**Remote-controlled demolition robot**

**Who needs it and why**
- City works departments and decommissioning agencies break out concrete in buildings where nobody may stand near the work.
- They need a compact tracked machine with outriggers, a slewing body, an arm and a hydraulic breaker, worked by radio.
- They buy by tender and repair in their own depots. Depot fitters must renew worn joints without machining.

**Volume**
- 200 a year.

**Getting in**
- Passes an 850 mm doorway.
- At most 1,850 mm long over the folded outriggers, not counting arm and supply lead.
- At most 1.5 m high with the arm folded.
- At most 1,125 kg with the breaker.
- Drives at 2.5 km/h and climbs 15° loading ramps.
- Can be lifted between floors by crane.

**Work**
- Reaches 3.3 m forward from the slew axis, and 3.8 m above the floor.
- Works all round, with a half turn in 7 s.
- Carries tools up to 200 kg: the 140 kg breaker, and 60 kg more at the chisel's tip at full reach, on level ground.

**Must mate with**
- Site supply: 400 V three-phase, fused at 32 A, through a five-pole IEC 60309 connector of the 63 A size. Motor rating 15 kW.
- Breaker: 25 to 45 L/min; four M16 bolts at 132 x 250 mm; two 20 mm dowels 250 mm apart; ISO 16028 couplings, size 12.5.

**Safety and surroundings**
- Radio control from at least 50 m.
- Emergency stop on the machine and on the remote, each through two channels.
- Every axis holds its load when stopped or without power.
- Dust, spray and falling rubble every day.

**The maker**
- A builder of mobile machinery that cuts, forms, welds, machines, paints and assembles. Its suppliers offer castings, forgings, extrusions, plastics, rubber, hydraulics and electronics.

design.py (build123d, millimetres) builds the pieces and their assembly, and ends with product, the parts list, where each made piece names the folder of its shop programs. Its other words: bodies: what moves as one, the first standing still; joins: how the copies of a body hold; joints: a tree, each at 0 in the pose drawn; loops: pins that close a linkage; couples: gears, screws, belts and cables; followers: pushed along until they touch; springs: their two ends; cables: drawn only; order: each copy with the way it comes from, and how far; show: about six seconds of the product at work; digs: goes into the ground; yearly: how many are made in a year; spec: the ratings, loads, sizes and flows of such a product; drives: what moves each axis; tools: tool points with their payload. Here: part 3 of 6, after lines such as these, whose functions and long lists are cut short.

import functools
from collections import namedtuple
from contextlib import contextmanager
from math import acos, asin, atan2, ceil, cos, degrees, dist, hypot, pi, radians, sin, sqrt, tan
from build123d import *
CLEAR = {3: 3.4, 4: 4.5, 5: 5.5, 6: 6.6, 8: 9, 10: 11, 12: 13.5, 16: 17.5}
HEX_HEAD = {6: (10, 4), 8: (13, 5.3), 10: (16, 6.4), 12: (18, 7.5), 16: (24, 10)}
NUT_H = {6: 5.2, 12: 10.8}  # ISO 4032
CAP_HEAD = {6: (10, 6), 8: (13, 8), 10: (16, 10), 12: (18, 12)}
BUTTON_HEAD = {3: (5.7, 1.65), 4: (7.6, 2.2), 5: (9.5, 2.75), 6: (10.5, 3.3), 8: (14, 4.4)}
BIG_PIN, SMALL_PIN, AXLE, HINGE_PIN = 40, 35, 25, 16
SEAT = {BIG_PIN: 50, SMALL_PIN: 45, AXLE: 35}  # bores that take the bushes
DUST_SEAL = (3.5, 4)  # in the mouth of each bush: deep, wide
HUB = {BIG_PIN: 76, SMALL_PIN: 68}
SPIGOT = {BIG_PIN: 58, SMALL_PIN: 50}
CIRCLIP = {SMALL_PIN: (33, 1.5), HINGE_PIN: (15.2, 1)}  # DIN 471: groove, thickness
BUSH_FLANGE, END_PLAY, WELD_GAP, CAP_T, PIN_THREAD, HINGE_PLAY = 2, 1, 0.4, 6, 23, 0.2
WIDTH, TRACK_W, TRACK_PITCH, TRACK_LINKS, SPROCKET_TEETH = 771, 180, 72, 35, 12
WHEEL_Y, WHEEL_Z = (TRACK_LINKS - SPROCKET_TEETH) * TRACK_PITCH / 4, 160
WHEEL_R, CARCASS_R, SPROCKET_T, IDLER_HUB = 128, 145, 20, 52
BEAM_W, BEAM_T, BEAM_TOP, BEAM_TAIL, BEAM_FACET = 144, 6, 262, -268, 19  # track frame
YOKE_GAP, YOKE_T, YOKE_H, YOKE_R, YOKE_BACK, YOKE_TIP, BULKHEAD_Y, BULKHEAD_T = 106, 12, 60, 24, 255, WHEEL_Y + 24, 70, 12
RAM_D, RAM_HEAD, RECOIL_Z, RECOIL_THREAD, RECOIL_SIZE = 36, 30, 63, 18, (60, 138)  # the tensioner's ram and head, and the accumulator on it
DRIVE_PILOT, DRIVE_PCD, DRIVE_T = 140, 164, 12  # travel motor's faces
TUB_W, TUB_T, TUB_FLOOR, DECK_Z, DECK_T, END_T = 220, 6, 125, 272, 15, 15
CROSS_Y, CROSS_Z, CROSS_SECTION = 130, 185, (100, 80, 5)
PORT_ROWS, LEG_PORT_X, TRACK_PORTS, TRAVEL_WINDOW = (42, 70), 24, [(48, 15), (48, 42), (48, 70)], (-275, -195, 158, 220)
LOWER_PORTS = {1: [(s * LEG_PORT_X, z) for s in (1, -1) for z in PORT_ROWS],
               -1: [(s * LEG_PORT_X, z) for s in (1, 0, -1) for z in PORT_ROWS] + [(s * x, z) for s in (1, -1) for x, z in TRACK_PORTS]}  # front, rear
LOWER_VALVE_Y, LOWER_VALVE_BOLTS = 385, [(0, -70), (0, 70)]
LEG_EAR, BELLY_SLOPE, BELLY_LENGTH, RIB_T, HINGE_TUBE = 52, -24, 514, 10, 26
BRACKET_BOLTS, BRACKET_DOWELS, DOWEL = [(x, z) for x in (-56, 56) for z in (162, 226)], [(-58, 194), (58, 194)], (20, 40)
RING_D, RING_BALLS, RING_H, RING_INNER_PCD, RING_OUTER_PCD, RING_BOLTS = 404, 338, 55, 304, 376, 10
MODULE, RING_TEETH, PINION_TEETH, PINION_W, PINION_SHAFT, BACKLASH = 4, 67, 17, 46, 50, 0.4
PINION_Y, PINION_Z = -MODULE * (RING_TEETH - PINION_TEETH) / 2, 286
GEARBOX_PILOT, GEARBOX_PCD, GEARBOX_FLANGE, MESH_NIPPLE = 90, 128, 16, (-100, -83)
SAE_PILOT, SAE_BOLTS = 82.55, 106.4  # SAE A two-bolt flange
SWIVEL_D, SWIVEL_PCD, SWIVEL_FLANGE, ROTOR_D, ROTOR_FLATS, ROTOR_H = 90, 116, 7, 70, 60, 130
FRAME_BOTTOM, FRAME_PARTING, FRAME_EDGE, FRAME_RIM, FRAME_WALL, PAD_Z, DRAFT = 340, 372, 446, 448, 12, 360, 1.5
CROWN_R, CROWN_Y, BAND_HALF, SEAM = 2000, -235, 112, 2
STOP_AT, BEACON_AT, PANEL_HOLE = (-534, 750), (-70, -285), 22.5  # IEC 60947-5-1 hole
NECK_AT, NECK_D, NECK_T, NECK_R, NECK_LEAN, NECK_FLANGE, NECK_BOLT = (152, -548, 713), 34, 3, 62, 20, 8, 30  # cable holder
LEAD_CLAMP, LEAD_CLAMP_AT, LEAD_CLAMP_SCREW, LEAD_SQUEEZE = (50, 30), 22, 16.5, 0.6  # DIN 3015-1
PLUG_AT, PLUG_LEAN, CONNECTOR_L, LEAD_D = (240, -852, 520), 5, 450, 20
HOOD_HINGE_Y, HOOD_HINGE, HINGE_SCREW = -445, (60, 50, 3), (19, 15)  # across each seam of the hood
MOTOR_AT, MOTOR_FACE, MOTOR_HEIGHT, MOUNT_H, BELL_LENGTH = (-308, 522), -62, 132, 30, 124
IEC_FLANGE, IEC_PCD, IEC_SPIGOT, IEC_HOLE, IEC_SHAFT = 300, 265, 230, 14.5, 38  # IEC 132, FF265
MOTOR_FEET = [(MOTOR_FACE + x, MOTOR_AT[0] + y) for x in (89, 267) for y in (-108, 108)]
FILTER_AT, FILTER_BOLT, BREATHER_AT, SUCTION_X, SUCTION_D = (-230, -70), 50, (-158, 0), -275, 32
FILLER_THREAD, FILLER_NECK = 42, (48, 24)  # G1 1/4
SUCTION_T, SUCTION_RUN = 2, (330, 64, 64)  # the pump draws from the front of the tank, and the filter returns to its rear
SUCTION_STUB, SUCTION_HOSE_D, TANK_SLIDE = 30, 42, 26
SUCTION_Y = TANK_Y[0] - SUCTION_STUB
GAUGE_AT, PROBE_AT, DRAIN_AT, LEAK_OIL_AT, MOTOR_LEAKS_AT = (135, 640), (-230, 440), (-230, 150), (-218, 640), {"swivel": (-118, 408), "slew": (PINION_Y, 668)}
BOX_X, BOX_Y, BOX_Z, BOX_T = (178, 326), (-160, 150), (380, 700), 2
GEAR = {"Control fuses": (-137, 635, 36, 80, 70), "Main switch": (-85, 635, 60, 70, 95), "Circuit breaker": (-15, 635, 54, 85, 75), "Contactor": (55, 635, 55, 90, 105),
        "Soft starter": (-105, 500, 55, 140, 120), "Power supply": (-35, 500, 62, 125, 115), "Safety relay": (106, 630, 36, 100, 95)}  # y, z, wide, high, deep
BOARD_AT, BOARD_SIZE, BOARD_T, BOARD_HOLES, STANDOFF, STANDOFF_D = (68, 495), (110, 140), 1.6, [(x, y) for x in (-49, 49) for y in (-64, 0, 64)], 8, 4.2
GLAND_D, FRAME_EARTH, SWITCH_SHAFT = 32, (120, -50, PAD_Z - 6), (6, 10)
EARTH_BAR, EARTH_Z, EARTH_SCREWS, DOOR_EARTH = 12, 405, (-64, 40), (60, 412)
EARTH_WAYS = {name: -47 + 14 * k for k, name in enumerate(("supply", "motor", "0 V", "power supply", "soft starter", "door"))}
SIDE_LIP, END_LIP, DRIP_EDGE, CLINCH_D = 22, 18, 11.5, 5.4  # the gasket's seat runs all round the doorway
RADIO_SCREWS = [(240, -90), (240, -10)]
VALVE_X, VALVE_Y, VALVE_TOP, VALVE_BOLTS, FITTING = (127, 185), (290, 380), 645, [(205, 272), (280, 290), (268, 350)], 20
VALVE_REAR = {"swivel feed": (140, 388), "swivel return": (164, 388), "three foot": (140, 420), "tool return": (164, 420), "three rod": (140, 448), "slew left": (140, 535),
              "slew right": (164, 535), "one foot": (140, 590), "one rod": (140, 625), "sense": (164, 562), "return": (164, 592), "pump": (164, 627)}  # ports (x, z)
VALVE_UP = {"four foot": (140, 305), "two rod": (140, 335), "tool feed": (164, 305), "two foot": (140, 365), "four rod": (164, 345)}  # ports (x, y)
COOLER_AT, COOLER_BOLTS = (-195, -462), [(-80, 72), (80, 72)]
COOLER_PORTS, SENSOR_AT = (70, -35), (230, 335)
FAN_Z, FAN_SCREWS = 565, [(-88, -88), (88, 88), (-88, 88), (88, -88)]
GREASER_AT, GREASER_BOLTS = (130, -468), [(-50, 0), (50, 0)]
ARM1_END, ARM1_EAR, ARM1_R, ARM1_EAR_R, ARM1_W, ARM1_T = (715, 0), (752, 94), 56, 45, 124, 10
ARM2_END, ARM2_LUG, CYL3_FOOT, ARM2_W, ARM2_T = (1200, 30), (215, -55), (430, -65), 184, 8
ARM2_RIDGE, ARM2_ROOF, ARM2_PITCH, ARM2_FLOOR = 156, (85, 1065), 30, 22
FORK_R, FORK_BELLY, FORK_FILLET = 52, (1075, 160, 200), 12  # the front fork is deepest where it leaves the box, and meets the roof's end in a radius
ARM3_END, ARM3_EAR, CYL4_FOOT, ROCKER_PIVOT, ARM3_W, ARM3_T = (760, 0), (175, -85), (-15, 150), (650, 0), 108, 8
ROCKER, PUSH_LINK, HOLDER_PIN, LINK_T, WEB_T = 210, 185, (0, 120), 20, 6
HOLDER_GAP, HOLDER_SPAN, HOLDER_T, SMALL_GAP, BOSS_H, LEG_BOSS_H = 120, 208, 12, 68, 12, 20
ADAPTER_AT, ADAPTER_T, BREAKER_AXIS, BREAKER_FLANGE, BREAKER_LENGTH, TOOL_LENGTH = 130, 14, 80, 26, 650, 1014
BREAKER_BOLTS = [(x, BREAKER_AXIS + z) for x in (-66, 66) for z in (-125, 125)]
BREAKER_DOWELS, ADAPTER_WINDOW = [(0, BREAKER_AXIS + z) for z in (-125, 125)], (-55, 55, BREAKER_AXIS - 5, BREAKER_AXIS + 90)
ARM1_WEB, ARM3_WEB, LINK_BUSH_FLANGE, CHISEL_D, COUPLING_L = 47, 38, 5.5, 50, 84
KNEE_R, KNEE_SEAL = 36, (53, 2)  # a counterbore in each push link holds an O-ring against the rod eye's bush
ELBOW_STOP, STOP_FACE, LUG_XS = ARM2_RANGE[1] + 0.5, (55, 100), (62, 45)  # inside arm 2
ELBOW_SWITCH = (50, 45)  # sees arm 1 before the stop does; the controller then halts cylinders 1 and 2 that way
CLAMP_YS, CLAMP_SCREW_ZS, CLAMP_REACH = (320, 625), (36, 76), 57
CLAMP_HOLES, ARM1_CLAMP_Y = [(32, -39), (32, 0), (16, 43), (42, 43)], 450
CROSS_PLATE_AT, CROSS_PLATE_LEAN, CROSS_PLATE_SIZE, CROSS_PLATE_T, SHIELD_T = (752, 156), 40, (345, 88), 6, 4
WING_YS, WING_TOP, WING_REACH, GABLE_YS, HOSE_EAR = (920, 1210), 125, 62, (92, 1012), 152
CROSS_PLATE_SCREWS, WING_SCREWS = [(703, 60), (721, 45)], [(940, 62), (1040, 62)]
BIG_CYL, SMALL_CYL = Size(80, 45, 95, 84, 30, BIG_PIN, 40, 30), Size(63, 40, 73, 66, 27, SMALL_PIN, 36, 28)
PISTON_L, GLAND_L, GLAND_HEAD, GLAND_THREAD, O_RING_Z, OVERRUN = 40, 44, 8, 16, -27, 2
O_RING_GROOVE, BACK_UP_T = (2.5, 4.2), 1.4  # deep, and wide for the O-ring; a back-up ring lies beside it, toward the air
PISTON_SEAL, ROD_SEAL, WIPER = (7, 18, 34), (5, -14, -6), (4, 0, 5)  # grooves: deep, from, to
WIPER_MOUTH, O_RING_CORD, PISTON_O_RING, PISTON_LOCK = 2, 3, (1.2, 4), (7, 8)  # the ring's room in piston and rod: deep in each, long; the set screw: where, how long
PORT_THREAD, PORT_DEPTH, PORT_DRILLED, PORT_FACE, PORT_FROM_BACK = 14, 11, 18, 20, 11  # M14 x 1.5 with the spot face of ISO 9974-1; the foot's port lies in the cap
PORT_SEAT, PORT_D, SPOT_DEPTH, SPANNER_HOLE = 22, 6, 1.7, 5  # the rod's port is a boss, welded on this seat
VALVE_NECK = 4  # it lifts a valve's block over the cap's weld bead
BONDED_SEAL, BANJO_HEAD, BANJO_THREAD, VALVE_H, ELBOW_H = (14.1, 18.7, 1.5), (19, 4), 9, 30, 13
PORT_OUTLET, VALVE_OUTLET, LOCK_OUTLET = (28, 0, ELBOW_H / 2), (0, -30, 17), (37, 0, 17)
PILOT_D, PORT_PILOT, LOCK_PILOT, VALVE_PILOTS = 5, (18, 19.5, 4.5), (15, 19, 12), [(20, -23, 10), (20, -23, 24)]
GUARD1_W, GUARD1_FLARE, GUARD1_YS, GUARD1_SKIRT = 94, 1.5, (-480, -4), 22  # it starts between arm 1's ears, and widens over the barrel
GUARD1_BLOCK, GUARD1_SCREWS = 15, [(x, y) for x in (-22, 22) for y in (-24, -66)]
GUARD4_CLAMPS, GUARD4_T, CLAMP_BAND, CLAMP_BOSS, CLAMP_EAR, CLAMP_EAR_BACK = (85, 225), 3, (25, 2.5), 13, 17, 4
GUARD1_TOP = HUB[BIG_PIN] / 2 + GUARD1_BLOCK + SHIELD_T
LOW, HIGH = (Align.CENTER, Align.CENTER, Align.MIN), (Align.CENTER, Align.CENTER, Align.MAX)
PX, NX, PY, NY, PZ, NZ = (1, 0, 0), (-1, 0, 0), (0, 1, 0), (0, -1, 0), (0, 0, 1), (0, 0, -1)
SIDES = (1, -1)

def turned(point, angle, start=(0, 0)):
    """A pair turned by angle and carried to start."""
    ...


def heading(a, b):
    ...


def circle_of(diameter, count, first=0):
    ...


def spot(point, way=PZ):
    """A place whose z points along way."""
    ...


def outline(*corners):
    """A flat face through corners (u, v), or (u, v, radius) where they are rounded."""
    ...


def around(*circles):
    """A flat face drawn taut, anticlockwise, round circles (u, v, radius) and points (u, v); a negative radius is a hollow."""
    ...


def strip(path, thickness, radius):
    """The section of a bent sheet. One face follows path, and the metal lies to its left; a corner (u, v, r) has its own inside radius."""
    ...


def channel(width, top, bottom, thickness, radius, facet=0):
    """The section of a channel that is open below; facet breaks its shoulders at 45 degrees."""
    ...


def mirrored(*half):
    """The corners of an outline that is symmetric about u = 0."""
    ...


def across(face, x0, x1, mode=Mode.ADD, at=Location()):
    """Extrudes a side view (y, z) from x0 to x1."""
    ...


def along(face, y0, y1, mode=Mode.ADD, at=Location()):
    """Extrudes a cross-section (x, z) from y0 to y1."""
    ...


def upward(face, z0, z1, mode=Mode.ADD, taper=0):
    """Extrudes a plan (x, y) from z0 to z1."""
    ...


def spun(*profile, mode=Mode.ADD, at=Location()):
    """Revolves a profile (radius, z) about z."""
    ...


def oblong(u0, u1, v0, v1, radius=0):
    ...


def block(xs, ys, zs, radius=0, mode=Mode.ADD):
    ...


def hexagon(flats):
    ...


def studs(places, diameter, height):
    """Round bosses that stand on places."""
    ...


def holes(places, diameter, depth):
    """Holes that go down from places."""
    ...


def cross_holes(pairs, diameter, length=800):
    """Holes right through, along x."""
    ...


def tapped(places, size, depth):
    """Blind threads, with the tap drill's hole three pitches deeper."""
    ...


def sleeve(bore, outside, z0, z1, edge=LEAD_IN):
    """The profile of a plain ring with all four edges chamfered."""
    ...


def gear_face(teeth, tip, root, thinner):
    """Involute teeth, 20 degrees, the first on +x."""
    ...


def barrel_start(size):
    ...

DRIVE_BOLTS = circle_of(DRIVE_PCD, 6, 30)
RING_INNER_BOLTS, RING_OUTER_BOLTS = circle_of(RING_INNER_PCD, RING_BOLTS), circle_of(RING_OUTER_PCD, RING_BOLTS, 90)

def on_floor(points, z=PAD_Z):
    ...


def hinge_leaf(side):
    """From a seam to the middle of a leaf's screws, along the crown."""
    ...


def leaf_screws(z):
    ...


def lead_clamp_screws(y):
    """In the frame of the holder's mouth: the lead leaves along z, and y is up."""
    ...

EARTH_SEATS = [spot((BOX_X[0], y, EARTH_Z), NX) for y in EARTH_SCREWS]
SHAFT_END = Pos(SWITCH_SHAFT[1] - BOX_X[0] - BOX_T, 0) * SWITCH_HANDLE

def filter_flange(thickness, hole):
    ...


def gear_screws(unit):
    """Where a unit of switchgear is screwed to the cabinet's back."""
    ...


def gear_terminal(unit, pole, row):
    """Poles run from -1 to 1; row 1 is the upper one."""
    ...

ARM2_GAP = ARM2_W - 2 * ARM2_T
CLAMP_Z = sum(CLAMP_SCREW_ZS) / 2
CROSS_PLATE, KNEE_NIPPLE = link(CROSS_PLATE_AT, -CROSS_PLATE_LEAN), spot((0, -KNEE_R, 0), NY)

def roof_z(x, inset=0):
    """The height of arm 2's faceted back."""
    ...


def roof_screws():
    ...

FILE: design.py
def make_arm_two():
    half, (start, end) = ARM2_W / 2, ARM2_ROOF
    eave = roof_z(half) - 18
    with BuildPart() as arm:
        along(strip(mirrored((half, -130), (half, roof_z(half)), (0, ARM2_RIDGE)), ARM2_T, 18), -60, ARM2_END[0] + 60)
        across(around((0, 0, 50), (*ARM2_LUG, 52), (*CYL3_FOOT, 48), (780, -288, -300), FORK_BELLY, (*ARM2_END, FORK_R), (end + FORK_FILLET, ARM2_END[1] + FORK_R + FORK_FILLET, -FORK_FILLET),
                      (end, 170), (start, 170), (start, eave)), -100, 100, Mode.INTERSECT)
        cross_holes([(0, 0), ARM2_LUG, ARM2_END], SPIGOT[BIG_PIN] + WELD_GAP)
        cross_holes([CYL3_FOOT], SPIGOT[SMALL_PIN] + WELD_GAP)
        holes([spot((-half, *ELBOW_SWITCH), NX)], 12.5, ARM2_T)
        across(around((118, 52, 17), (142, 52, 17)), -100, 100, Mode.SUBTRACT)
        cross_holes([(y, z) for y in CLAMP_YS for z in CLAMP_SCREW_ZS] + CROSS_PLATE_SCREWS + WING_SCREWS, 8)
        holes(roof_screws(), 6, ARM2_T)
    return arm.part


def make_arm_two_floor():
    with BuildPart() as floor:
        block((-ARM2_GAP / 2, ARM2_GAP / 2), (GABLE_YS[0] - 4, GABLE_YS[1] + 12), (0, WEB_T))
    return floor.part


def make_gable(arch):
    """Closes an end of arm 2. The rear one has an arch in it; the front one is whole, and leads the fork's twist into the box."""
    half, sill = ARM2_GAP / 2, ARM2_FLOOR + WEB_T
    with BuildPart() as gable:
        along(outline(*mirrored((half, sill), (half, roof_z(half, ARM2_T), 18), (0, roof_z(0, ARM2_T), 18))), 0, WEB_T)
        if arch:
            along(oblong(-38, 38, -20, 122, 30), 0, WEB_T, Mode.SUBTRACT)
    return gable.part


def make_pin_lug(d, pair):
    """Hangs from arm 2's floor, and carries a boss close beside a cylinder's eye."""
    with BuildPart() as lug:
        across(around((*pair, SPIGOT[d] / 2 + 17), *[(pair[0] + s * 75, ARM2_FLOOR) for s in SIDES]), -RIB_T / 2, RIB_T / 2)
        cross_holes([pair], SPIGOT[d] + WELD_GAP)
    return lug.part


def make_elbow_stop():
    """Backs up the elbow's switch: the end of arm 1 lands on it, so that cylinder 2 can't push the elbow through dead centre."""
    facing = heading(ARM1_END, ARM1_EAR) + degrees(asin((ARM1_R - ARM1_EAR_R) / dist(ARM1_END, ARM1_EAR))) - 90 - ELBOW_STOP
    low, high = (turned((ARM1_R, z), facing) for z in STOP_FACE)
    with BuildPart() as stop:
        across(outline(low, (GABLE_YS[0], low[1]), (GABLE_YS[0], high[1]), high), -LINK_T / 2, LINK_T / 2)
    return stop.part


def make_stop_rib():
    """Backs the elbow's stop, from floor to roof."""
    start = GABLE_YS[0] + WEB_T
    with BuildPart() as rib:
        across(oblong(start, start + 50, ARM2_FLOOR + WEB_T, roof_z(ARM1_W / 2, ARM2_T)), -RIB_T / 2, RIB_T / 2)
    return rib.part


def make_cross_plate():
    """Straddles arm 2's back and shields the hoses beside it."""
    (wide, high), half, lean = CROSS_PLATE_SIZE, ARM2_W / 2, cos(radians(CROSS_PLATE_LEAN))
    notch, t = half + 17, CROSS_PLATE_T  # its legs stand off by the radius of their bends
    with BuildPart() as plate:
        along(outline(*mirrored((0, 4), (notch, 4 - notch * tan(radians(ARM2_PITCH)) / lean), (notch, -125), (notch + 16, -125, 8), (notch + 16, 4, 6), (wide / 2, 4, 14), (wide / 2, 4 + high, 14))), -t, 0)
        for s in SIDES:
            path = [(s * notch, 0), (s * (half + t), 0), (s * (half + t), 62)]
            upward(strip(path[::s], t, 1.5 * t), -125, -85)
        cross_holes([turned((y - CROSS_PLATE_AT[0], z - CROSS_PLATE_AT[1]), CROSS_PLATE_LEAN) for y, z in CROSS_PLATE_SCREWS], CLEAR[8])
    return plate.part


def make_hose_wing(side):
    half, (y0, y1) = ARM2_W / 2, WING_YS
    with BuildPart() as wing:
        along(strip([(half + WING_REACH + 16, WING_TOP - 30), (half + WING_REACH, WING_TOP), (half, WING_TOP), (half, 44)], SHIELD_T, SHIELD_T), y0, y1)
        across(outline((y0 + 150, 40), (y1 + 1, 40), (y1 + 1, WING_TOP - 32), (y0 + 190, WING_TOP - 32)), 0, half + 10, Mode.SUBTRACT)
        cross_holes(WING_SCREWS, CLEAR[8])
        if side < 0:
            mirror(about=Plane.YZ, mode=Mode.REPLACE)
    return wing.part


def make_arm_three_side():
    with BuildPart() as plate:
        across(around((0, 0, 50), (*ARM3_EAR, 45), (380, -248, -200), (*ARM3_END, 48), (215, 198, -150), (*CYL4_FOOT, 42)), -ARM3_T / 2, ARM3_T / 2)
        cross_holes([(0, 0), ARM3_END], HUB[BIG_PIN] + WELD_GAP)
        cross_holes([ROCKER_PIVOT], HUB[SMALL_PIN] + WELD_GAP)
        cross_holes([ARM3_EAR, CYL4_FOOT], SPIGOT[SMALL_PIN] + WELD_GAP)
    return plate.part


def make_guard_block():
    """Welded across the rod eye of cylinder 1."""
    with BuildPart() as bar:
        block((-35, 35), (-78, 14), (0, GUARD1_BLOCK), 4)
        holes([Pos(x, y, GUARD1_BLOCK) for x, y in GUARD1_SCREWS], 8, GUARD1_BLOCK)
    return bar.part


def make_rod_guard():
    """Runs out with the rod of cylinder 1; measured from the rod's pin. Its flanges run unbroken past both rows of screws."""
    tip, root = GUARD1_YS
    with BuildPart() as guard:
        along(channel(GUARD1_W, GUARD1_TOP, GUARD1_SKIRT, SHIELD_T, 6), tip, root, at=Rot(0, 0, GUARD1_FLARE))
        across(outline((tip - 5, 0), (root - 66, 0), (root + 5, GUARD1_TOP - 10), (root + 5, GUARD1_TOP + 5), (tip - 5, GUARD1_TOP + 5)), 0, GUARD1_W, Mode.INTERSECT)
        mirror(about=Plane.YZ)
        holes([Pos(x, y, GUARD1_TOP) for x, y in GUARD1_SCREWS], CLEAR[8], SHIELD_T)
    return guard.part


GUARD4_TOP = SMALL_CYL.tube / 2 + CLAMP_BOSS + GUARD4_T
GUARD4_SCREWS = [Pos(0, barrel_start(SMALL_CYL) + z, GUARD4_TOP) for z in GUARD4_CLAMPS]


def make_tilt_guard():
    """Covers cylinder 4; measured from the foot's pin."""
    with BuildPart() as guard:
        along(channel(156, GUARD4_TOP, -30, GUARD4_T, 6, 18), -16, 440)
        across(outline((-50, -40), (60, -40), (34, 20, 14), (-50, 20)), -90, 90, Mode.SUBTRACT)
        holes(GUARD4_SCREWS, CLEAR[8], GUARD4_T)
    return guard.part


def make_rocker():
    with BuildPart() as rocker:
        across(around((0, 0, KNEE_R), (ROCKER / 2, -130, -120), (ROCKER, 0, KNEE_R), (ROCKER / 2, -100, 155)), -LINK_T / 2, LINK_T / 2)
        cross_holes([(0, 0), (ROCKER, 0)], SMALL_PIN)
    return rocker.part


def make_push_link():
    """One of two bars; its -x face lies toward the rod's eye."""
    with BuildPart() as bar:
        across(around((0, 0, KNEE_R), (PUSH_LINK, -30), (PUSH_LINK, 30)), -LINK_T / 2, LINK_T / 2)
        cross_holes([(0, 0)], SEAT[SMALL_PIN])
        cross_holes([(PUSH_LINK, 0)], HUB[BIG_PIN])
        holes([spot((-LINK_T / 2, 0, 0), NX)], *KNEE_SEAL)
        holes([KNEE_NIPPLE], 6, KNEE_R)
    return bar.part


def make_holder_cheek():
    with BuildPart() as cheek:
        across(around((0, 0, 50), (ADAPTER_AT, BREAKER_AXIS - 140), (ADAPTER_AT, BREAKER_AXIS + 130), (*HOLDER_PIN, 50)), -HOLDER_T / 2, HOLDER_T / 2)
        cross_holes([(0, 0), HOLDER_PIN], SPIGOT[BIG_PIN] + WELD_GAP)
    return cheek.part


def make_holder_bridge():
    with BuildPart() as bridge:
        upward(strip([(-52, 0), (-52, -62), (52, -62), (52, 0)], WEB_T, 9), -12, 62)
    return bridge.part


def make_adapter_plate(thickness=ADAPTER_T):
    """Faced after welding; two dowels take the breaker's shear, and its ears guide the hoses."""
    with BuildPart() as plate:
        along(Pos(0, BREAKER_AXIS) * outline(*mirrored((135, -152, 14), (135, -45, 12), (195, -45, 20), (195, 45, 20), (135, 45, 12), (135, 152, 14))), 0, thickness)
        holes([spot((x, 0, z), NY) for x, z in BREAKER_BOLTS], CLEAR[16], thickness)
        holes([spot((x, 0, z), NY) for x, z in BREAKER_DOWELS], DOWEL[0], thickness)
        along(oblong(*ADAPTER_WINDOW, 30), 0, thickness, Mode.SUBTRACT)
        holes([spot((s * HOSE_EAR, 0, BREAKER_AXIS), NY) for s in SIDES], 50, thickness)
    return plate.part


# ================================================================ Standard parts

def shank(d, length):
    spun((0, -length), (d / 2 - 0.6, -length), (d / 2, 0.6 - length), (d / 2, 0), (0, 0))


def make_bolt(d, length):
    flats, high = HEX_HEAD[d]
    with BuildPart() as bolt:
        upward(hexagon(flats), 0, high)
        shank(d, length)
    return bolt.part


def make_cap_screw(d, length):
    wide, high = CAP_HEAD[d]
    with BuildPart() as screw:
        spun((0, 0), (wide / 2, 0), (wide / 2, 0.9 * high), (wide / 2 - high / 10, high), (0, high))
        upward(hexagon(0.8 * d), high / 2, high, Mode.SUBTRACT)
        shank(d, length)
    return screw.part


def make_button_screw(d, length):
    wide, high = BUTTON_HEAD[d]
    with BuildPart() as screw:
        spun((0, 0), (wide / 2, 0), (wide / 2, 0.15 * high), (0.42 * wide, 0.55 * high), (0.22 * wide, high), (0, high))
        upward(hexagon(0.6 * d), 0.4 * high, high, Mode.SUBTRACT)
        shank(d, length)
    return screw.part


def make_set_screw(d, length):
    with BuildPart() as screw:
        shank(d, length)
        upward(hexagon(d / 2), -3.5, 0, Mode.SUBTRACT)
    return screw.part


def make_nut(d):
    with BuildPart() as nut:
        upward(hexagon(HEX_HEAD[d][0]), 0, NUT_H[d])
        Hole(d / 2)
    return nut.part


def make_lock_nut(d):
    flats = HEX_HEAD[d][0]
    with BuildPart() as nut:
        upward(hexagon(flats), 0, 0.9 * d)
        Cylinder(0.45 * flats, 1.2 * d, align=LOW)
        Hole(d / 2)
    return nut.part


def make_washer(bore, outside, thickness):
    with BuildPart() as washer:
        Cylinder(outside / 2, thickness, align=LOW)
        Hole(bore / 2)
    return washer.part


def make_panel_nut(d):
    with BuildPart() as nut:
        upward(hexagon(d + 6), 0, 6)
        Hole(d / 2)
    return nut.part


def make_clinch_nut():
    with BuildPart() as nut:
        spun((2, -0.9), (CLINCH_D / 2, -0.9), (CLINCH_D / 2, 0), (3.95, 0), (3.95, 2), (2, 2))
    return nut.part


def make_dowel(d, length):
    with BuildPart() as dowel:
        Cylinder(d / 2, length, align=LOW)
        chamfer(dowel.edges().filter_by(GeomType.CIRCLE), d / 10)
    return dowel.part


def make_stud():
    with BuildPart() as stud:
        Cylinder(3, 16, align=LOW)
    return stud.part


def make_thumb_screw():
    with BuildPart() as screw:
        spun((0, 0), (14.5, 0), (15, 0.5), (15, 5.5), (14.5, 6), (0, 6))
        shank(8, 16)
    return screw.part


def make_standoff():
    with BuildPart() as post:
        Cylinder(STANDOFF_D / 2, STANDOFF, align=LOW)
        Hole(1.5)
    return post.part


def make_circlip(d):
    groove, thick = CIRCLIP[d]
    with BuildPart() as clip:
        with BuildSketch():
            Circle(0.62 * d + 1)
            Circle(groove / 2, mode=Mode.SUBTRACT)
            Rectangle(3, d, align=(Align.CENTER, Align.MIN), mode=Mode.SUBTRACT)
        extrude(amount=thick)
    return clip.part


def make_grease_nipple():
    with BuildPart() as nipple:
        upward(hexagon(7), 0, 3)
        spun((0, 3), (2.2, 3), (2.2, 5), (3.2, 6.5), (1.5, 9), (0, 9))
        shank(6, 6)
    return nipple.part


def make_o_ring(bore):
    with BuildPart() as ring:
        Torus((bore + O_RING_CORD) / 2, O_RING_CORD / 2)
    return ring.part


def make_back_up_ring(size):
    """Closes the gap behind a gland's O-ring."""
    return make_washer(size.bore - 2 * O_RING_GROOVE[0], size.bore, BACK_UP_T)


def make_piston_seal(size):
    (depth, z0, z1), r = PISTON_SEAL, size.bore / 2
    with BuildPart() as seal:
        spun((r - depth, z0), (r, z0), (r, z0 + 4), (r - 3, z0 + 4.5), (r + 0.8, z0 + 7), (r + 0.8, z1 - 7), (r - 3, z1 - 4.5), (r, z1 - 4), (r, z1), (r - depth, z1))
    return seal.part


def make_rod_seal(size):
    (depth, z0, z1), r = ROD_SEAL, size.rod / 2
    with BuildPart() as seal:
        spun((r - 0.6, z0 + 0.5), (r + depth / 2, z0 + 2.5), (r + depth, z0 + 0.5), (r + depth, z1), (r + 0.2, z1))
    return seal.part


def make_wiper(size):
    """Its lip stands out of the groove, through the gland's open shoulder."""
    (depth, z0, z1), r = WIPER, size.rod / 2
    with BuildPart() as wiper:
        spun((r + 0.5, z0), (r + depth, z0), (r + depth, z1), (r + WIPER_MOUTH, z1), (r + 0.6, GLAND_HEAD), (r - 0.6, GLAND_HEAD), (r + 0.5, z1 - 1))
    return wiper.part


def make_dust_seal(d):
    """Its lip faces outward, and lets old grease pass."""
    (depth, wide), r = DUST_SEAL, d / 2
    with BuildPart() as seal:
        spun((r + 0.5, -wide), (r + depth + 0.04, -wide), (r + depth + 0.04, 0), (r + depth - 1, 0), (r + depth / 2, -wide / 2), (r + 0.6, 0), (r - 0.3, 0))
    return seal.part


def make_hood_hinge():
    wide, long, thick = HOOD_HINGE
    with BuildPart() as leaves:
        for k in range(3):
            studs([spot((0, long * (k / 3 - 0.5) + 0.4, 2 * thick), PY)], 10, long / 3 - 0.8)
        for s in SIDES:
            extrude(hinge_leaf(s) * oblong(*sorted(s * (x - HINGE_SCREW[0]) for x in (SEAM / 2, wide / 2)), -long / 2, long / 2, 2), thick)
            holes([hinge_leaf(s) * place for place in leaf_screws(thick)], CLEAR[6], thick)
    return leaves.part


def make_rubber_mount(d, height):
    with BuildPart() as mount:
        Cylinder(1.7 * d, height, align=LOW)
        Cylinder(d / 2, height + 3 * d, align=LOW)
        shank(d, 1.5 * d)
    return mount.part


def make_cable_gland():
    with BuildPart() as gland:
        upward(hexagon(36), 0, 6)
        spun((0, -10), (GLAND_D / 2, -10), (GLAND_D / 2, 0), (17, 6), (17, 18), (13, 24), (0, 24))
        Hole(11.5)
    return gland.part


def make_lead_grommet():
    """In each end of the cable holder."""
    bore, seat = LEAD_D / 2 + 0.3, NECK_D / 2 - NECK_T + 0.1
    with BuildPart() as grommet:
        spun((bore, -16), (seat, -16), (seat, 0), (NECK_D / 2, 0), (NECK_D / 2, 5, 2), (bore, 5, 2))
    return grommet.part


def make_lead_clamp():
    """One half."""
    wide, long = LEAD_CLAMP
    with BuildPart() as clamp:
        block((-wide / 2, wide / 2), (0, NECK_D / 2), (LEAD_CLAMP_AT - long / 2, LEAD_CLAMP_AT + long / 2))
        Hole((LEAD_D - LEAD_SQUEEZE) / 2)
        holes(lead_clamp_screws(NECK_D / 2), CLEAR[6], NECK_D)
    return clamp.part


def make_suction_hose():
    """Reaches 25 onto the tank's pipe and onto the pump's stub; it ends on z = 0."""
    with BuildPart() as hose:
        spun(*sleeve(SUCTION_D - 0.4, SUCTION_HOSE_D, 0, SUCTION_HOSE_L))
    return hose.part


def make_hose_clip():
    r = SUCTION_HOSE_D / 2 - 0.5
    with BuildPart() as clip:
        Cylinder(r + 0.8, 12)
        studs([spot((-12, r + 4, 0), PX)], 9, 24)
        Hole(r)
    return clip.part


def make_hose_clamp():
    with BuildPart() as clamp:
        along(outline((0, -54), (CLAMP_REACH, -54, 6), (CLAMP_REACH, 58, 6), (0, 58)), -16, 16)
        holes([spot((x, 16, z), PY) for x, z in CLAMP_HOLES], 22, 32)
        cross_holes([(0, z - CLAMP_Z) for z in CLAMP_SCREW_ZS], CLEAR[8])
    return clamp.part


def barrel_clamp_screws(y):
    return [spot((s * (SMALL_CYL.tube / 2 + CLAMP_EAR - 8), y, 0), PY) for s in SIDES]


def make_barrel_clamp(boss):
    """One half of a pipe clamp. That with the boss lies toward -y and has the threads; two screws draw the other toward it."""
    r, (wide, thick), side = SMALL_CYL.tube / 2, CLAMP_BAND, -1 if boss else 1
    with BuildPart() as clamp:
        Cylinder(r + thick, wide)
        block((-r - CLAMP_EAR, r + CLAMP_EAR), (-CLAMP_EAR_BACK, CLAMP_EAR_BACK), (-wide / 2, wide / 2))
        if boss:
            studs([spot((0, 0, 0), NY)], 18, r + CLAMP_BOSS)
            holes([spot((0, -r - CLAMP_BOSS, 0), NY)], 8, CLAMP_BOSS - thick)
            studs(barrel_clamp_screws(-CLAMP_EAR_BACK - NUT_H[6]), 10, NUT_H[6])
        Hole(r)
        holes(barrel_clamp_screws(CLAMP_EAR_BACK), 6 if boss else CLEAR[6], wide)
        split(bisect_by=Plane((0, side * (CLAMP_EAR_BACK - thick), 0), z_dir=(0, side, 0)))
    return clamp.part


# ================================================================ Bought units

MOTOR = spot((MOTOR_FACE, *MOTOR_AT), NX)
PUMP = MOTOR * Pos(0, 0, BELL_LENGTH)
FAN = spot((COOLER_AT[0], COOLER_AT[1] + 20, FAN_Z), PY)
TRAVEL_PORTS, TRAVEL_DRAINS = [spot((46, s * 14, -50), PX) for s in SIDES], {s: spot((30, s * 42, -50), PX) for s in SIDES}  # the lower drain is plugged
TENSIONER_PORTS = {s: Rot(0, 0, -90 - 70 * s) * spot((24, 0, CROSS_Y - BULKHEAD_Y), PX) for s in SIDES}  # the outer one is plugged
TENSIONER, RECOIL_PORT = spot((0, BULKHEAD_Y, WHEEL_Z), PY), Pos(0, -RECOIL_Z, RAM_HEAD)
SWIVEL_PORTS = [spot((0, SWIVEL_D / 2, TUB_FLOOR + TUB_T + z - DECK_Z), PY) for z in PORT_ROWS]
ROTOR_PORTS = [spot((ROTOR_D / 2 - 2, s * 12, VALVE_REAR["swivel feed"][1] - DECK_Z), PX) for s in SIDES]
SLEW_PORTS, SLEW_DRAIN = [spot((42, s * 14, VALVE_REAR["slew left"][1] - PAD_Z), PX) for s in SIDES], Pos(0, 0, 250)
SWIVEL_DRAINS, ROTOR_DRAIN = {s: spot((s * SWIVEL_D / 2, 0, -42), (s, 0, 0)) for s in SIDES}, spot((-ROTOR_D / 2, 0, ROTOR_PORTS[0].position.Z), NX)
PUMP_PORTS, FILTER_PORT, GREASER_PORT = [spot((0, -92, z), NY) for z in (90, 130)], spot((0, -35, 32), NY), spot((-36, 16, 70), NX)
LEAK_OIL_PORT = spot((0, -41, MOTOR_FACE - BELL_LENGTH - LEAK_OIL_AT[0]), NY)
SUCTION_HOSE, SUCTION_HOSE_L = spot((SUCTION_X, SUCTION_Y + 25, MOTOR_AT[1]), NY), 105
COOLER_INLET, COOLER_OUTLET = [spot((x, 20, 700), PY) for x in COOLER_PORTS]
SENSOR = Pos(*SENSOR_AT, 640)
BOARD = spot((BOX_X[0] + STANDOFF, *BOARD_AT), PX)
PLUG = Pos(PLUG_AT) * Rot(0, PLUG_LEAN, 0) * Rot(0, 0, 20)
LID = PLUG * spot((0, -52, -98), NY)
ACCUMULATOR, CHISEL_TIP = spot((0, 285, BREAKER_AXIS - 104), NZ), spot((0, TOOL_LENGTH, BREAKER_AXIS), NY)


def fittings(places, d=14):
    """Hose fittings that stand on a unit's ports."""
    for place in places:
        extrude(place * hexagon(d + 5), 8)
    studs(places, d + 2, FITTING)
    holes([place * Pos(0, 0, FITTING) for place in places], d / 2, FITTING)


def pilot_ports(places, length):
    """Nipples for the pilot hoses; places are their tips."""
    studs([place * Pos(0, 0, -length) for place in places], PILOT_D + 3, length)
    holes(places, 2, length)


def banjo_length(height):
    return height + 2 * BONDED_SEAL[2] + BANJO_THREAD


def make_banjo_bolt(height):
    """Clamps a valve or elbow of this height on its port, between two bonded seals, and leads the oil through."""
    (wide, high), length = BANJO_HEAD, banjo_length(height)
    with BuildPart() as bolt:
        spun((0, 0), (wide / 2, 0), (wide / 2, high - 1.5), (wide / 2 - 1.5, high), (0, high))
        shank(PORT_THREAD, length)
        upward(hexagon(8), -1.5, high, Mode.SUBTRACT)
        holes([spot((0, 0, -length), NZ)], PORT_D + 1, length - height / 2 + 2)
        cross_holes([(0, -BONDED_SEAL[2] - height / 2)], PORT_D - 1)
    return bolt.part


def banjo_ways(height, outlet):
    """The bolt's hole with the oil's chamber round it, and the passage to the outlet."""
    r, chamber = PORT_THREAD / 2 + 0.05, PORT_THREAD / 2 + 1.5
    spun((0, 0), (r, 0), (r, 3), (chamber, 3), (chamber, height - 3), (r, height - 3), (r, height), (0, height), mode=Mode.SUBTRACT)
    holes([outlet], PORT_D, hypot(outlet.position.X, outlet.position.Y))


def make_port_elbow():
    """Its outlet, and the tapping for the lock valve's pilot, point along x, with room for both hose nuts."""
    with BuildPart() as elbow:
        spun((0, 0), (10, 0), (12, 2), (12, ELBOW_H - 2), (10, ELBOW_H), (0, ELBOW_H))
        across(around((6, PORT_OUTLET[2], 5), (*PORT_PILOT[1:], 4.4)), -4, 6)
        studs([spot((0, 0, PORT_OUTLET[2]), PX)], 12.8, PORT_OUTLET[0])
        pilot_ports([spot(PORT_PILOT, PX)], PORT_PILOT[0] - 1)
        holes([spot((2, *PORT_PILOT[1:]), PY) * Pos(0, 0, 1.5)], 2.5, PORT_PILOT[1])
        banjo_ways(ELBOW_H, spot(PORT_OUTLET, PX))
    return elbow.part


def make_lock_valve():
    """Its outlet points along x, and its pilot port along y."""
    with BuildPart() as valve:
        Cylinder(BANJO_HEAD[0] / 2, VALVE_NECK, align=LOW)
        block((-12, 25), (-12, 12), (VALVE_NECK, VALVE_H), 2)
        studs([spot((0, 0, LOCK_OUTLET[2]), PX)], 13, LOCK_OUTLET[0])
        pilot_ports([spot(LOCK_PILOT, PY)], 10)
        banjo_ways(VALVE_H, spot(LOCK_OUTLET, PX))
    return valve.part


def make_holding_valve():
    """Its outlet points along -y; beside it are its pilot port, and a tapping of its hose for the other valve's pilot."""
    with BuildPart() as valve:
        Cylinder(BANJO_HEAD[0] / 2, VALVE_NECK, align=LOW)
        block((-14, 28), (-15, 15), (VALVE_NECK, VALVE_H), 2)
        across(Pos(0, VALVE_OUTLET[2]) * hexagon(19), 28, 42)
        studs([spot((0, -15, VALVE_OUTLET[2]), NY)], 16, -VALVE_OUTLET[1] - 15)
        pilot_ports([spot(point, NY) for point in VALVE_PILOTS], 12)
        banjo_ways(VALVE_H, spot(VALVE_OUTLET, NY))
    return valve.part


def track_place(links):
    """A place on the track, so many links behind the top of the sprocket; z points outward from the wheels' centres."""
    wrap, half = SPROCKET_TEETH / 2, TRACK_LINKS / 2
    run = links % half
    return Rot(180 * (links >= half), 0, 0) * Pos(0, -WHEEL_Y + max(run - wrap, 0) * TRACK_PITCH) * Rot(180 * min(run / wrap, 1), 0, 0)


def make_rubber_track():
    with BuildPart() as lugs:
        across(outline(*mirrored((24, CARCASS_R - 4), (13, WHEEL_Z - 0.5))), 15, TRACK_W / 2)
        across(outline(*mirrored((7, WHEEL_R - 19), (13, WHEEL_R + 1))), 15, 32)
        mirror(about=Plane.YZ)
    with BuildPart() as track:
        with BuildSketch(Plane.YZ):
            SlotCenterToCenter(2 * WHEEL_Y, 2 * CARCASS_R)
            SlotCenterToCenter(2 * WHEEL_Y, 2 * WHEEL_R, mode=Mode.SUBTRACT)
        extrude(amount=TRACK_W / 2, both=True)
        with Locations(*[track_place(k) * Pos(0, 0, CARCASS_R - 10) for k in range(TRACK_LINKS)]):
            Box(SPROCKET_T + 6, 40, 30, mode=Mode.SUBTRACT)
        with Locations(*[track_place(k + 0.5) for k in range(TRACK_LINKS)]):
            add(lugs.part)
    return track.part


def make_travel_motor():
    """Its flange bears on the drive plate at z = 0, and z points outward."""
    with BuildPart() as motor:
        spun((0, -75), (56, -75), (62, -69), (62, -14), (DRIVE_PILOT / 2, -12), (DRIVE_PILOT / 2, 0), (92, 0), (92, 14), (50, 14), (50, 60), (56, 60), (56, 100), (0, 100))
        holes([Pos(*p, 14) for p in DRIVE_BOLTS], 10, 14)
        fittings(TRAVEL_PORTS, 12)
        fittings(list(TRAVEL_DRAINS.values()), 8)
    return motor.part


def make_travel_hub():
    seat = (BEAM_W - SPROCKET_T) / 2
    with BuildPart() as hub:
        spun((50.05, 15), (72, 15), (72, seat - 14), (92, seat - 14), (92, seat), (DRIVE_PILOT / 2, seat), (DRIVE_PILOT / 2, 128), (62, 136), (0, 136), (0, 100.1), (56.5, 100.1), (56.5, 59.9), (50.05, 59.9))
        holes([Pos(*p, seat) for p in DRIVE_BOLTS], 10, 14)
    return hub.part

def make_tensioner():
    """Its head holds a reducing valve, which sets 4.1 kN at 40 bar, a check valve, which keeps that oil in against the drive's pull, and a bleed screw."""
    length = YOKE_BACK - BULKHEAD_Y
    with BuildPart() as ram:
        spun((0, 0), (25, 0), (25, 88), (RAM_D / 2, 90), (RAM_D / 2, length), (0, length))
        block((-18, 18), (-RECOIL_Z - 16, 0), (0, RAM_HEAD), 4)
        tapped([spot((0, 0, 0), NZ), Pos(0, 0, length)], 12, 18)
        holes([RECOIL_PORT], RECOIL_THREAD, 14)
        fittings(list(TENSIONER_PORTS.values()), 8)
    return ram.part


def make_recoil_accumulator():
    """Lets the idler give way when rubble gets into the track: from 12.7 kN, above the drive's peak of 10.9, to 16.2 kN at full recoil."""
    r, end = RECOIL_SIZE[0] / 2, 12 + RECOIL_SIZE[1]
    with BuildPart() as vessel:
        upward(hexagon(27), 0, 12)
        spun((0, 12), (r, 12, 5), (r, end, 5), (8, end), (8, end + 8), (0, end + 8))
        shank(RECOIL_THREAD, 12)
    return vessel.part


def make_lower_valves():
    with BuildPart() as valves:
        block((-62, 62), (-90, 90), (0, 85), 3)
        studs([Pos(x, y, 85) for x in (-32, 32) for y in (-60, -20, 20, 60)], 32, 40)
        fittings([spot((x, s * 90, z), (0, s, 0)) for s, ports in LOWER_PORTS.items() for x, z in ports], 10)
        tapped([spot((*p, 0), NZ) for p in LOWER_VALVE_BOLTS], 10, 18)
    return valves.part


def make_slew_ring_inner():
    race, top = RING_BALLS / 2, RING_H - 5
    with BuildPart() as ring:
        spun((120, 0), (race - 0.5, 0), (race - 0.5, 19), (race + 8, 27.5), (race - 0.5, 36), (race - 0.5, top), (120, top))
        upward(Rot(0, 0, -90) * gear_face(RING_TEETH, MODULE * (RING_TEETH / 2 + 1.25), MODULE * (RING_TEETH / 2 - 0.8), 0), 0, top, Mode.SUBTRACT)
        with Locations(*on_floor(RING_INNER_BOLTS, top)):
            CounterBoreHole(CLEAR[12] / 2, 10, 13)
    return ring.part


def make_slew_ring_outer():
    race = RING_BALLS / 2
    with BuildPart() as ring:
        spun((race + 0.5, 5), (RING_D / 2, 5), (RING_D / 2, RING_H), (race + 0.5, RING_H), (race + 0.5, 35.1), (race + 8.1, 27.5), (race + 0.5, 19.9))
        holes(on_floor(RING_OUTER_BOLTS, RING_H), 12, 26)
    return ring.part


def make_swivel_housing():
    with BuildPart() as housing:
        bore = ROTOR_D / 2 + 0.04
        spun((0, -125), (SWIVEL_D / 2, -125), (SWIVEL_D / 2, 0), (68, 0), (68, SWIVEL_FLANGE), (SWIVEL_D / 2, SWIVEL_FLANGE), (SWIVEL_D / 2, 45), (bore, 45), (bore, -99.9), (39.5, -99.9), (39.5, -108.1), (0, -108.1))
        holes(on_floor(circle_of(SWIVEL_PCD, 4, 45), SWIVEL_FLANGE), CLEAR[8], SWIVEL_FLANGE)
        holes(SWIVEL_PORTS, 16, 8)
        holes(list(SWIVEL_DRAINS.values()), 9, 8)
    return housing.part


def make_swivel_rotor():
    with BuildPart() as rotor:
        spun((0, -108), (39, -108), (39, -100), (ROTOR_D / 2, -100), (ROTOR_D / 2, ROTOR_H), (0, ROTOR_H))
        for s in SIDES:
            block((-40, 40), sorted((s * ROTOR_FLATS / 2, s * 40)), (PAD_Z - DECK_Z - 4, ROTOR_H), mode=Mode.SUBTRACT)
        holes([port * Pos(0, 0, 2) for port in ROTOR_PORTS], 16, 12)
        holes([ROTOR_DRAIN], 9, 12)
    return rotor.part


def sae_flange(thickness, hole):
    """An SAE A two-bolt flange on z = 0, with its pilot below."""
    upward(around((-SAE_BOLTS / 2, 0, 13), (0, 0, 48), (SAE_BOLTS / 2, 0, 13), (0, 0, 48)), 0, thickness)
    Cylinder(SAE_PILOT / 2 - 0.05, 6, align=HIGH)
    holes([Pos(s * SAE_BOLTS / 2, 0, thickness) for s in SIDES], hole, thickness)


def make_slew_motor():
    """Bearing housing, planetary stage, brake and orbit motor, one above the other; its flange lies on z = 0."""
    bolts, bore = circle_of(GEARBOX_PCD, 4, 45), PINION_SHAFT / 2 + 0.05
    with BuildPart() as motor:
        upward(around(*[(*point, 12) for point in bolts]), 0, GEARBOX_FLANGE)
        spun((0, -24), (GEARBOX_PILOT / 2 - 0.02, -24), (GEARBOX_PILOT / 2 - 0.02, 0), (53, 0), (53, 115), (48, 120), (48, 155), (40, 155), (40, SLEW_DRAIN.position.Z), (0, SLEW_DRAIN.position.Z))
        block((-42, 42), (-42, 42), (155, 200), 16)
        holes(on_floor(bolts, GEARBOX_FLANGE), CLEAR[12], GEARBOX_FLANGE)
        fittings(SLEW_PORTS)
        fittings([SLEW_DRAIN], 8)
        spun((0, -24), (bore, -24), (bore, 39.9), (36, 39.9), (36, 70.1), (0, 70.1), mode=Mode.SUBTRACT)
    return motor.part


def make_slew_shaft():
    """The gearbox's output, with the pinion cut on it."""
    end = PINION_Z - PAD_Z
    with BuildPart() as shaft:
        upward(gear_face(PINION_TEETH, MODULE * (PINION_TEETH / 2 + 1), MODULE * (PINION_TEETH / 2 - 1.25), BACKLASH), end, end + PINION_W)
        spun((0, end + PINION_W), (PINION_SHAFT / 2, end + PINION_W), (PINION_SHAFT / 2, 40), (35, 40), (35, 70), (0, 70))
    return shaft.part


def make_electric_motor():
    """Its shaft stands on z = 0, and +y is down."""
    with BuildPart() as motor:
        spun((0, -378), (105, -378), (124, -360), (124, -300), (108, -300), (108, -14), (IEC_FLANGE / 2, -14), (IEC_FLANGE / 2, 0), (IEC_SPIGOT / 2, 0), (IEC_SPIGOT / 2, 4), (IEC_SHAFT / 2, 4), (IEC_SHAFT / 2, 64), (0, 64))
        with BuildSketch(Plane.XY.offset(-300)):
            with PolarLocations(114, 28):
                Rectangle(18, 5)
        extrude(amount=255)
        block((-5, 5), (15, 22), (14, 60))
        block((-60, 60), (-175, -100), (-190, -70), 8)
        for s in SIDES:
            upward(outline((s * 50, 90), (s * 92, 55), (s * 92, MOTOR_HEIGHT - 14), (s * 126, MOTOR_HEIGHT - 14), (s * 126, MOTOR_HEIGHT), (s * 70, MOTOR_HEIGHT)), -290, -66)
        holes([spot((y - MOTOR_AT[0], MOTOR_HEIGHT, MOTOR_FACE - x), PY) for x, y in MOTOR_FEET], 12, 14)
        holes(on_floor(circle_of(IEC_PCD, 4, 45), 0), IEC_HOLE, 14)
    return motor.part


def make_bell_housing():
    with BuildPart() as bell:
        spun((IEC_SPIGOT / 2 + 0.03, 0), (IEC_FLANGE / 2, 0), (IEC_FLANGE / 2, 16), (88, 16), (70, BELL_LENGTH), (SAE_PILOT / 2, BELL_LENGTH), (SAE_PILOT / 2, BELL_LENGTH - 18), (65, BELL_LENGTH - 18), (82, 5), (IEC_SPIGOT / 2 + 0.03, 5))
        holes(on_floor(circle_of(IEC_PCD, 4, 45), 16), CLEAR[12], 16)
        holes([Pos(s * SAE_BOLTS / 2, 0, BELL_LENGTH) for s in SIDES], 10, 18)
    return bell.part


def make_coupling():
    with BuildPart() as coupling:
        spun((IEC_SHAFT / 2, 12), (33, 12), (33, 50), (40, 50), (40, 92), (30, 92), (30, 114), (9.5, 114), (9.5, 84), (0, 84), (0, 64), (IEC_SHAFT / 2, 64))
        block((-5, 5), (15, 22.3), (12, 64), mode=Mode.SUBTRACT)
        block((-2.4, 2.4), (7, 11.8), (84, 114), mode=Mode.SUBTRACT)
    return coupling.part


def make_pump():
    """Its flange lies on z = 0; +x is forward and +y is down."""
    inlet = MOTOR_FACE - BELL_LENGTH - SUCTION_X
    with BuildPart() as pump:
        sae_flange(14, CLEAR[10])
        spun((0, -40), (9.5, -40), (9.5, 0), (42, 0), (42, 62), (0, 62))
        block((-2.4, 2.4), (7, 11.5), (-38, -12))
        block((-43, 43), (-62, 62), (50, 158), 24)
        block((-22, 22), (-92, -62), (70, 150), 4)
        studs([spot((43, 0, inlet), PX)], SUCTION_D, SUCTION_STUB)
        holes([spot((43 + SUCTION_STUB, 0, inlet), PX)], SUCTION_D - 2 * SUCTION_T, SUCTION_STUB)
        fittings([LEAK_OIL_PORT], 10)
        fittings(PUMP_PORTS[:1], 19)
        fittings(PUMP_PORTS[1:], 8)
    return pump.part


def valve_port(name):
    if name in VALVE_UP:
        return Pos(*VALVE_UP[name], VALVE_TOP)
    return spot((VALVE_REAR[name][0], VALVE_Y[0], VALVE_REAR[name][1]), NY)


def make_valve_bank():
    with BuildPart() as bank:
        upward(outline((VALVE_X[0], 256, 8), (296, 256, 8), (296, 330, 30), (262, VALVE_Y[1], 30), (VALVE_X[0], VALVE_Y[1])), PAD_Z, PAD_Z + 10)
        holes(on_floor(VALVE_BOLTS, PAD_Z + 10), CLEAR[10], 10)
        block(VALVE_X, VALVE_Y, (PAD_Z, VALVE_TOP))
        for k in range(7):  # one solenoid drive for each section
            block((VALVE_X[1], 250), (VALVE_Y[0] + 12, VALVE_Y[1] - 12), (392 + 36 * k, 424 + 36 * k), 6)
        fittings([valve_port(name) for name in (*VALVE_REAR, *VALVE_UP)])
        tapped([SENSOR], 12, 12)
    return bank.part


def make_screw_in(thread, height, bore=0):
    """A sensor, gauge, plug or adapter."""
    with BuildPart() as body:
        upward(hexagon(thread + 8), 0, 8)
        Cylinder(thread / 2 + 2, height, align=LOW)
        shank(thread, thread - 2)
        if bore:
            Hole(bore / 2)
    return body.part


def make_breather():
    with BuildPart() as cap:
        spun((0, 0), (24, 0), (24, 8), (30, 8), (30, 38), (24, 44), (0, 44))
        shank(FILLER_THREAD, 16)
    return cap.part


def make_return_filter():
    with BuildPart() as unit:
        filter_flange(10, CLEAR[8])
        spun((0, -140), (33, -140), (33, 0), (38, 0), (38, 52), (30, 60), (0, 60))
        upward(hexagon(24), 60, 70)
        fittings([FILTER_PORT], 19)
    return unit.part


def make_oil_cooler():
    with BuildPart() as cooler:
        block((-108, 108), (-20, 20), (PAD_Z, 715), 4)
        block((-100, 100), (0, 86), (PAD_Z, PAD_Z + 6), 6)
        with Locations((0, 0, 570)), GridLocations(12, 0, 17, 1):
            Box(7, 40, 230, mode=Mode.SUBTRACT)
        for x, z in FAN_SCREWS:
            block((x - 12, x + 12), (0, 20), (FAN_Z + z - 10, FAN_Z + z + 10))
        holes([spot((x, 20, FAN_Z + z), PY) for x, z in FAN_SCREWS], 6, 14)
        holes(on_floor(COOLER_BOLTS, PAD_Z + 6), CLEAR[8], 6)
        fittings([COOLER_INLET, COOLER_OUTLET], 19)
    return cooler.part


def make_fan():
    with BuildPart() as fan:
        block((-100, 100), (-100, 100), (0, 4), 10)
        Cylinder(97, 38, align=LOW)
        Hole(93)
        Cylinder(36, 38, align=LOW)
        with PolarLocations(64, 7), Locations(Pos(0, 0, 20) * Rot(35, 0, 0)):
            Box(60, 36, 2)
        holes(on_floor(FAN_SCREWS, 4), CLEAR[6], 4)
    return fan.part


def make_grease_pump():
    with BuildPart() as pump:
        block((-62, 62), (-28, 28), (0, 6), 8)
        block((-36, 36), (-28, 28), (6, 100), 8)
        spun((0, 100), (27, 100), (27, 250), (20, 258), (0, 258))
        holes(on_floor(GREASER_BOLTS, 6), CLEAR[8], 6)
        fittings([GREASER_PORT], 6)
    return pump.part


def make_switchgear(unit):
    y, z, wide, high, deep = GEAR[unit]
    with BuildPart() as gear:
        across(oblong(y - wide / 2, y + wide / 2, z - high / 2, z + high / 2, 2), 0, deep - 30)
        across(oblong(y - wide / 2, y + wide / 2, z - high / 4, z + high / 4, 2), 0, deep - 8)
        across(oblong(y - wide / 4, y + wide / 4, z - 5, z + 5, 2), 0, deep)
        holes([gear_terminal(unit, pole, row) for pole in (-1, 0, 1) for row in SIDES], 7, 6)
        holes([spot((0, *p), NX) for p in gear_screws(unit)], 5, 10)
        if unit == "Main switch":
            with Locations(SHAFT_END):
                Box(SWITCH_SHAFT[0], SWITCH_SHAFT[0], SHAFT_END.position.X - deep, align=HIGH)
            holes([SHAFT_END], 3, 6)
    return gear.part


def make_switch_handle():
    """On the cabinet's door, right behind the side hatch; it takes a padlock at off."""
    with BuildPart() as handle:
        studs([Pos(0, 0, 0.5)], 48, 6)
        block((-7, 7), (-28, 28), (1, 24), 3)
        cross_holes([(18, 15)], 8)
        Box(SWITCH_SHAFT[0] + 0.1, SWITCH_SHAFT[0] + 0.1, SWITCH_SHAFT[1], align=LOW, mode=Mode.SUBTRACT)
        with Locations((0, 0, 24)):
            CounterBoreHole(CLEAR[3] / 2, 3.25, 22 - SWITCH_SHAFT[1])
    return handle.part


def earth_terminal(name):
    return spot((BOX_X[0] + BOX_T + EARTH_BAR, EARTH_WAYS[name], EARTH_Z), PX)


def make_earth_bar():
    with BuildPart() as bar:
        across(oblong(EARTH_SCREWS[0] - 8, EARTH_SCREWS[1] + 8, EARTH_Z - EARTH_BAR / 2, EARTH_Z + EARTH_BAR / 2), BOX_X[0] + BOX_T, BOX_X[0] + BOX_T + EARTH_BAR)
        holes(EARTH_SEATS, 6, BOX_T + EARTH_BAR)
        holes([earth_terminal(name) for name in EARTH_WAYS], 5.5, 8)
    return bar.part


def make_elbow_switch():
    """Its sensing face stands 4 off arm 1."""
    with BuildPart() as switch:
        upward(hexagon(17), 0, 4)
        Cylinder(6, 20, align=LOW)
        shank(12, (ARM2_W - ARM1_W) / 2 - 4)
    return switch.part


def make_radio():
    (x, y0), (_, y1) = RADIO_SCREWS
    with BuildPart() as radio:
        block((x - 35, x + 35), (y0 - 15, y1 + 15), (0, 38), 8)
        studs([Pos(x - 15, y0, 38)], 10, 50)
        holes([spot((*p, 0), NZ) for p in RADIO_SCREWS], 5, 10)
    return radio.part


def make_stop_button():
    with BuildPart() as button:
        spun((0, -42), (9.5, -42), (9.5, -18), (11, -18), (11, 0), (14.5, 0), (14.5, 10), (10, 10), (10, 17), (17, 18), (17, 25, 3), (9, 30, 10), (0, 30))
    return button.part


def make_stop_plate():
    with BuildPart() as plate:
        block((-27, 27), (-27, 27), (0, 1.5), 18)
        Hole(PANEL_HOLE / 2)
    return plate.part


def make_beacon():
    with BuildPart() as lamp:
        spun((0, -14), (11, -14), (11, 0), (17, 0), (17, 10), (15, 10), (14, 44, 10), (0, 44))
    return lamp.part


def make_work_lamp():
    with BuildPart() as lamp:
        spun((0, -12), (11, -12), (11, 0), (34, 0), (38, 10), (38, 30), (33, 30), (33, 27), (0, 29))
    return lamp.part


def ribs(radius, z0, z1, count):
    with BuildSketch(Plane.XY.offset(z0)) as section:
        with PolarLocations(radius, count):
            Rectangle(4, 4)
    extrude(section.sketch, z1 - z0)


def make_plug():
    """IEC 60309; it hangs from z = 0."""
    with BuildPart() as plug:
        spun((0, 0), (24, 0), (28, -5), (29, -48), (26, -48), (27, -70), (41, -92), (43, -135), (34, -135), (34, -200), (0, -200))
        ribs(29, -46, -8, 10)
    return plug.part


def make_connector_collar():
    with BuildPart() as collar:
        spun((34, -135), (42, -135), (42, -212), (47, -215), (47, -235), (0, -235), (0, -200), (34, -200))
        block((-14, 14), (-52, -38), (-182, -140), 3)
    return collar.part


def make_connector_body():
    with BuildPart() as body:
        spun((0, -235), (47, -235), (47, -253), (42, -257), (40, -305), (31, -350), (31, -385), (35, -385), (34, -444), (28, -CONNECTOR_L), (0, -CONNECTOR_L))
        ribs(35, -440, -388, 10)
    return body.part


def make_connector_lid():
    with BuildPart() as lid:
        spun((0, 0), (54, 0), (54, 16), (50, 22), (35, 22), (35, 18), (0, 18))
        ribs(53, 2, 20, 14)
    return lid.part


def make_lid_centre():
    with BuildPart() as centre:
        spun((0, 18), (35, 18), (35, 22), (32, 24), (0, 24))
    return centre.part


def breaker_port(side):
    return spot((side * 120, 286, BREAKER_AXIS), (side * sin(radians(13)), -cos(radians(13)), 0))


def make_breaker():
    """A solid-body hydraulic breaker, in the tool holder's frame."""
    top, nose = ADAPTER_AT + ADAPTER_T, ADAPTER_AT + ADAPTER_T + BREAKER_LENGTH
    with BuildPart() as breaker:
        for y, wide, deep in ((top + BREAKER_FLANGE, 186, 200), (370, 170, 176), (610, 122, 132), (nose - 70, 122, 132), (nose - 55, 138, 146), (nose, 138, 146)):
            with BuildSketch(Plane.XZ.offset(-y)), Locations((0, BREAKER_AXIS)):
                RectangleRounded(wide, deep, 32)
        loft(ruled=True)
        along(oblong(-126, 126, BREAKER_AXIS - 150, BREAKER_AXIS + 150, 14), top, top + BREAKER_FLANGE)
        holes([spot((x, top, z), NY) for x, z in BREAKER_BOLTS], CLEAR[16], BREAKER_FLANGE)
        holes([spot((x, top, z), NY) for x, z in BREAKER_DOWELS], DOWEL[0] + 0.05, BREAKER_FLANGE)
        studs([ACCUMULATOR * Pos(0, 0, -60)], 156, 60)
        studs([spot((0, 400, BREAKER_AXIS), NZ)], 44, 100)
        studs([spot((0, 400, BREAKER_AXIS), NZ)], 20, 106)
        for s in SIDES:
            port = breaker_port(s)
            lug = [tuple((port * Pos(u, 0, 0)).position)[:2] for u in (-s * 55, s * 24)]
            upward(outline(lug[0], (*lug[1], 6), (s * 138, 352, 14), (s * 66, 366)), BREAKER_AXIS - 62, BREAKER_AXIS + 62)
            holes([spot((s * 112, 320, BREAKER_AXIS - 62), NZ)], 30, 8)
            holes([port], 21, 16)  # G1/2
        holes([spot((0, nose, BREAKER_AXIS), PY)], CHISEL_D + 0.2, 200)
    return breaker.part


def make_accumulator_cover():
    with BuildPart() as cover:
        spun((0, 0), (74, 0), (74, 12), (70, 16), (0, 16))
        holes(on_floor(circle_of(120, 10), 16), 19, 8)
        studs(on_floor(circle_of(120, 10), 8), 15, 8)
        holes(on_floor(circle_of(120, 10), 16), 8, 5)
    return cover.part


def make_chisel():
    length = TOOL_LENGTH - ADAPTER_AT - ADAPTER_T - BREAKER_LENGTH + 200
    with BuildPart() as chisel:
        spun((0, 0), (2, 0), (CHISEL_D / 2, 75), (CHISEL_D / 2, length), (0, length))
    return chisel.part


def make_tool_coupling():
    with BuildPart() as coupling:
        upward(hexagon(27), 0, 12)
        spun((0, 12), (12, 12), (12, 24), (16, 24), (16, 58), (13, 60), (13, COUPLING_L), (0, COUPLING_L))
        shank(21, 14)
        Hole(5)
    return coupling.part


# ================================================================ Where each copy goes, in the order of assembly

Site = namedtuple("Site", "body frame")
PLACES, BODIES, JOINS, JOINTS, LOOPS, COUPLES, FOLLOWERS, DRIVES, ORDER, RAMS = {}, {}, [], [], [], [], [], [], [], {}
BENCHES, VALVE_SEATS, SPRINGS = [ORDER], [], []
LEVEL = Rot(90, 0, 0)  # from a cylinder's frame to one with y along it


def point_of(place):
    return [round(v, 4) for v in place.position]


def way_of(place, way=PZ):
    return [round(v, 7) for v in (place * Pos(way)).position - place.position]
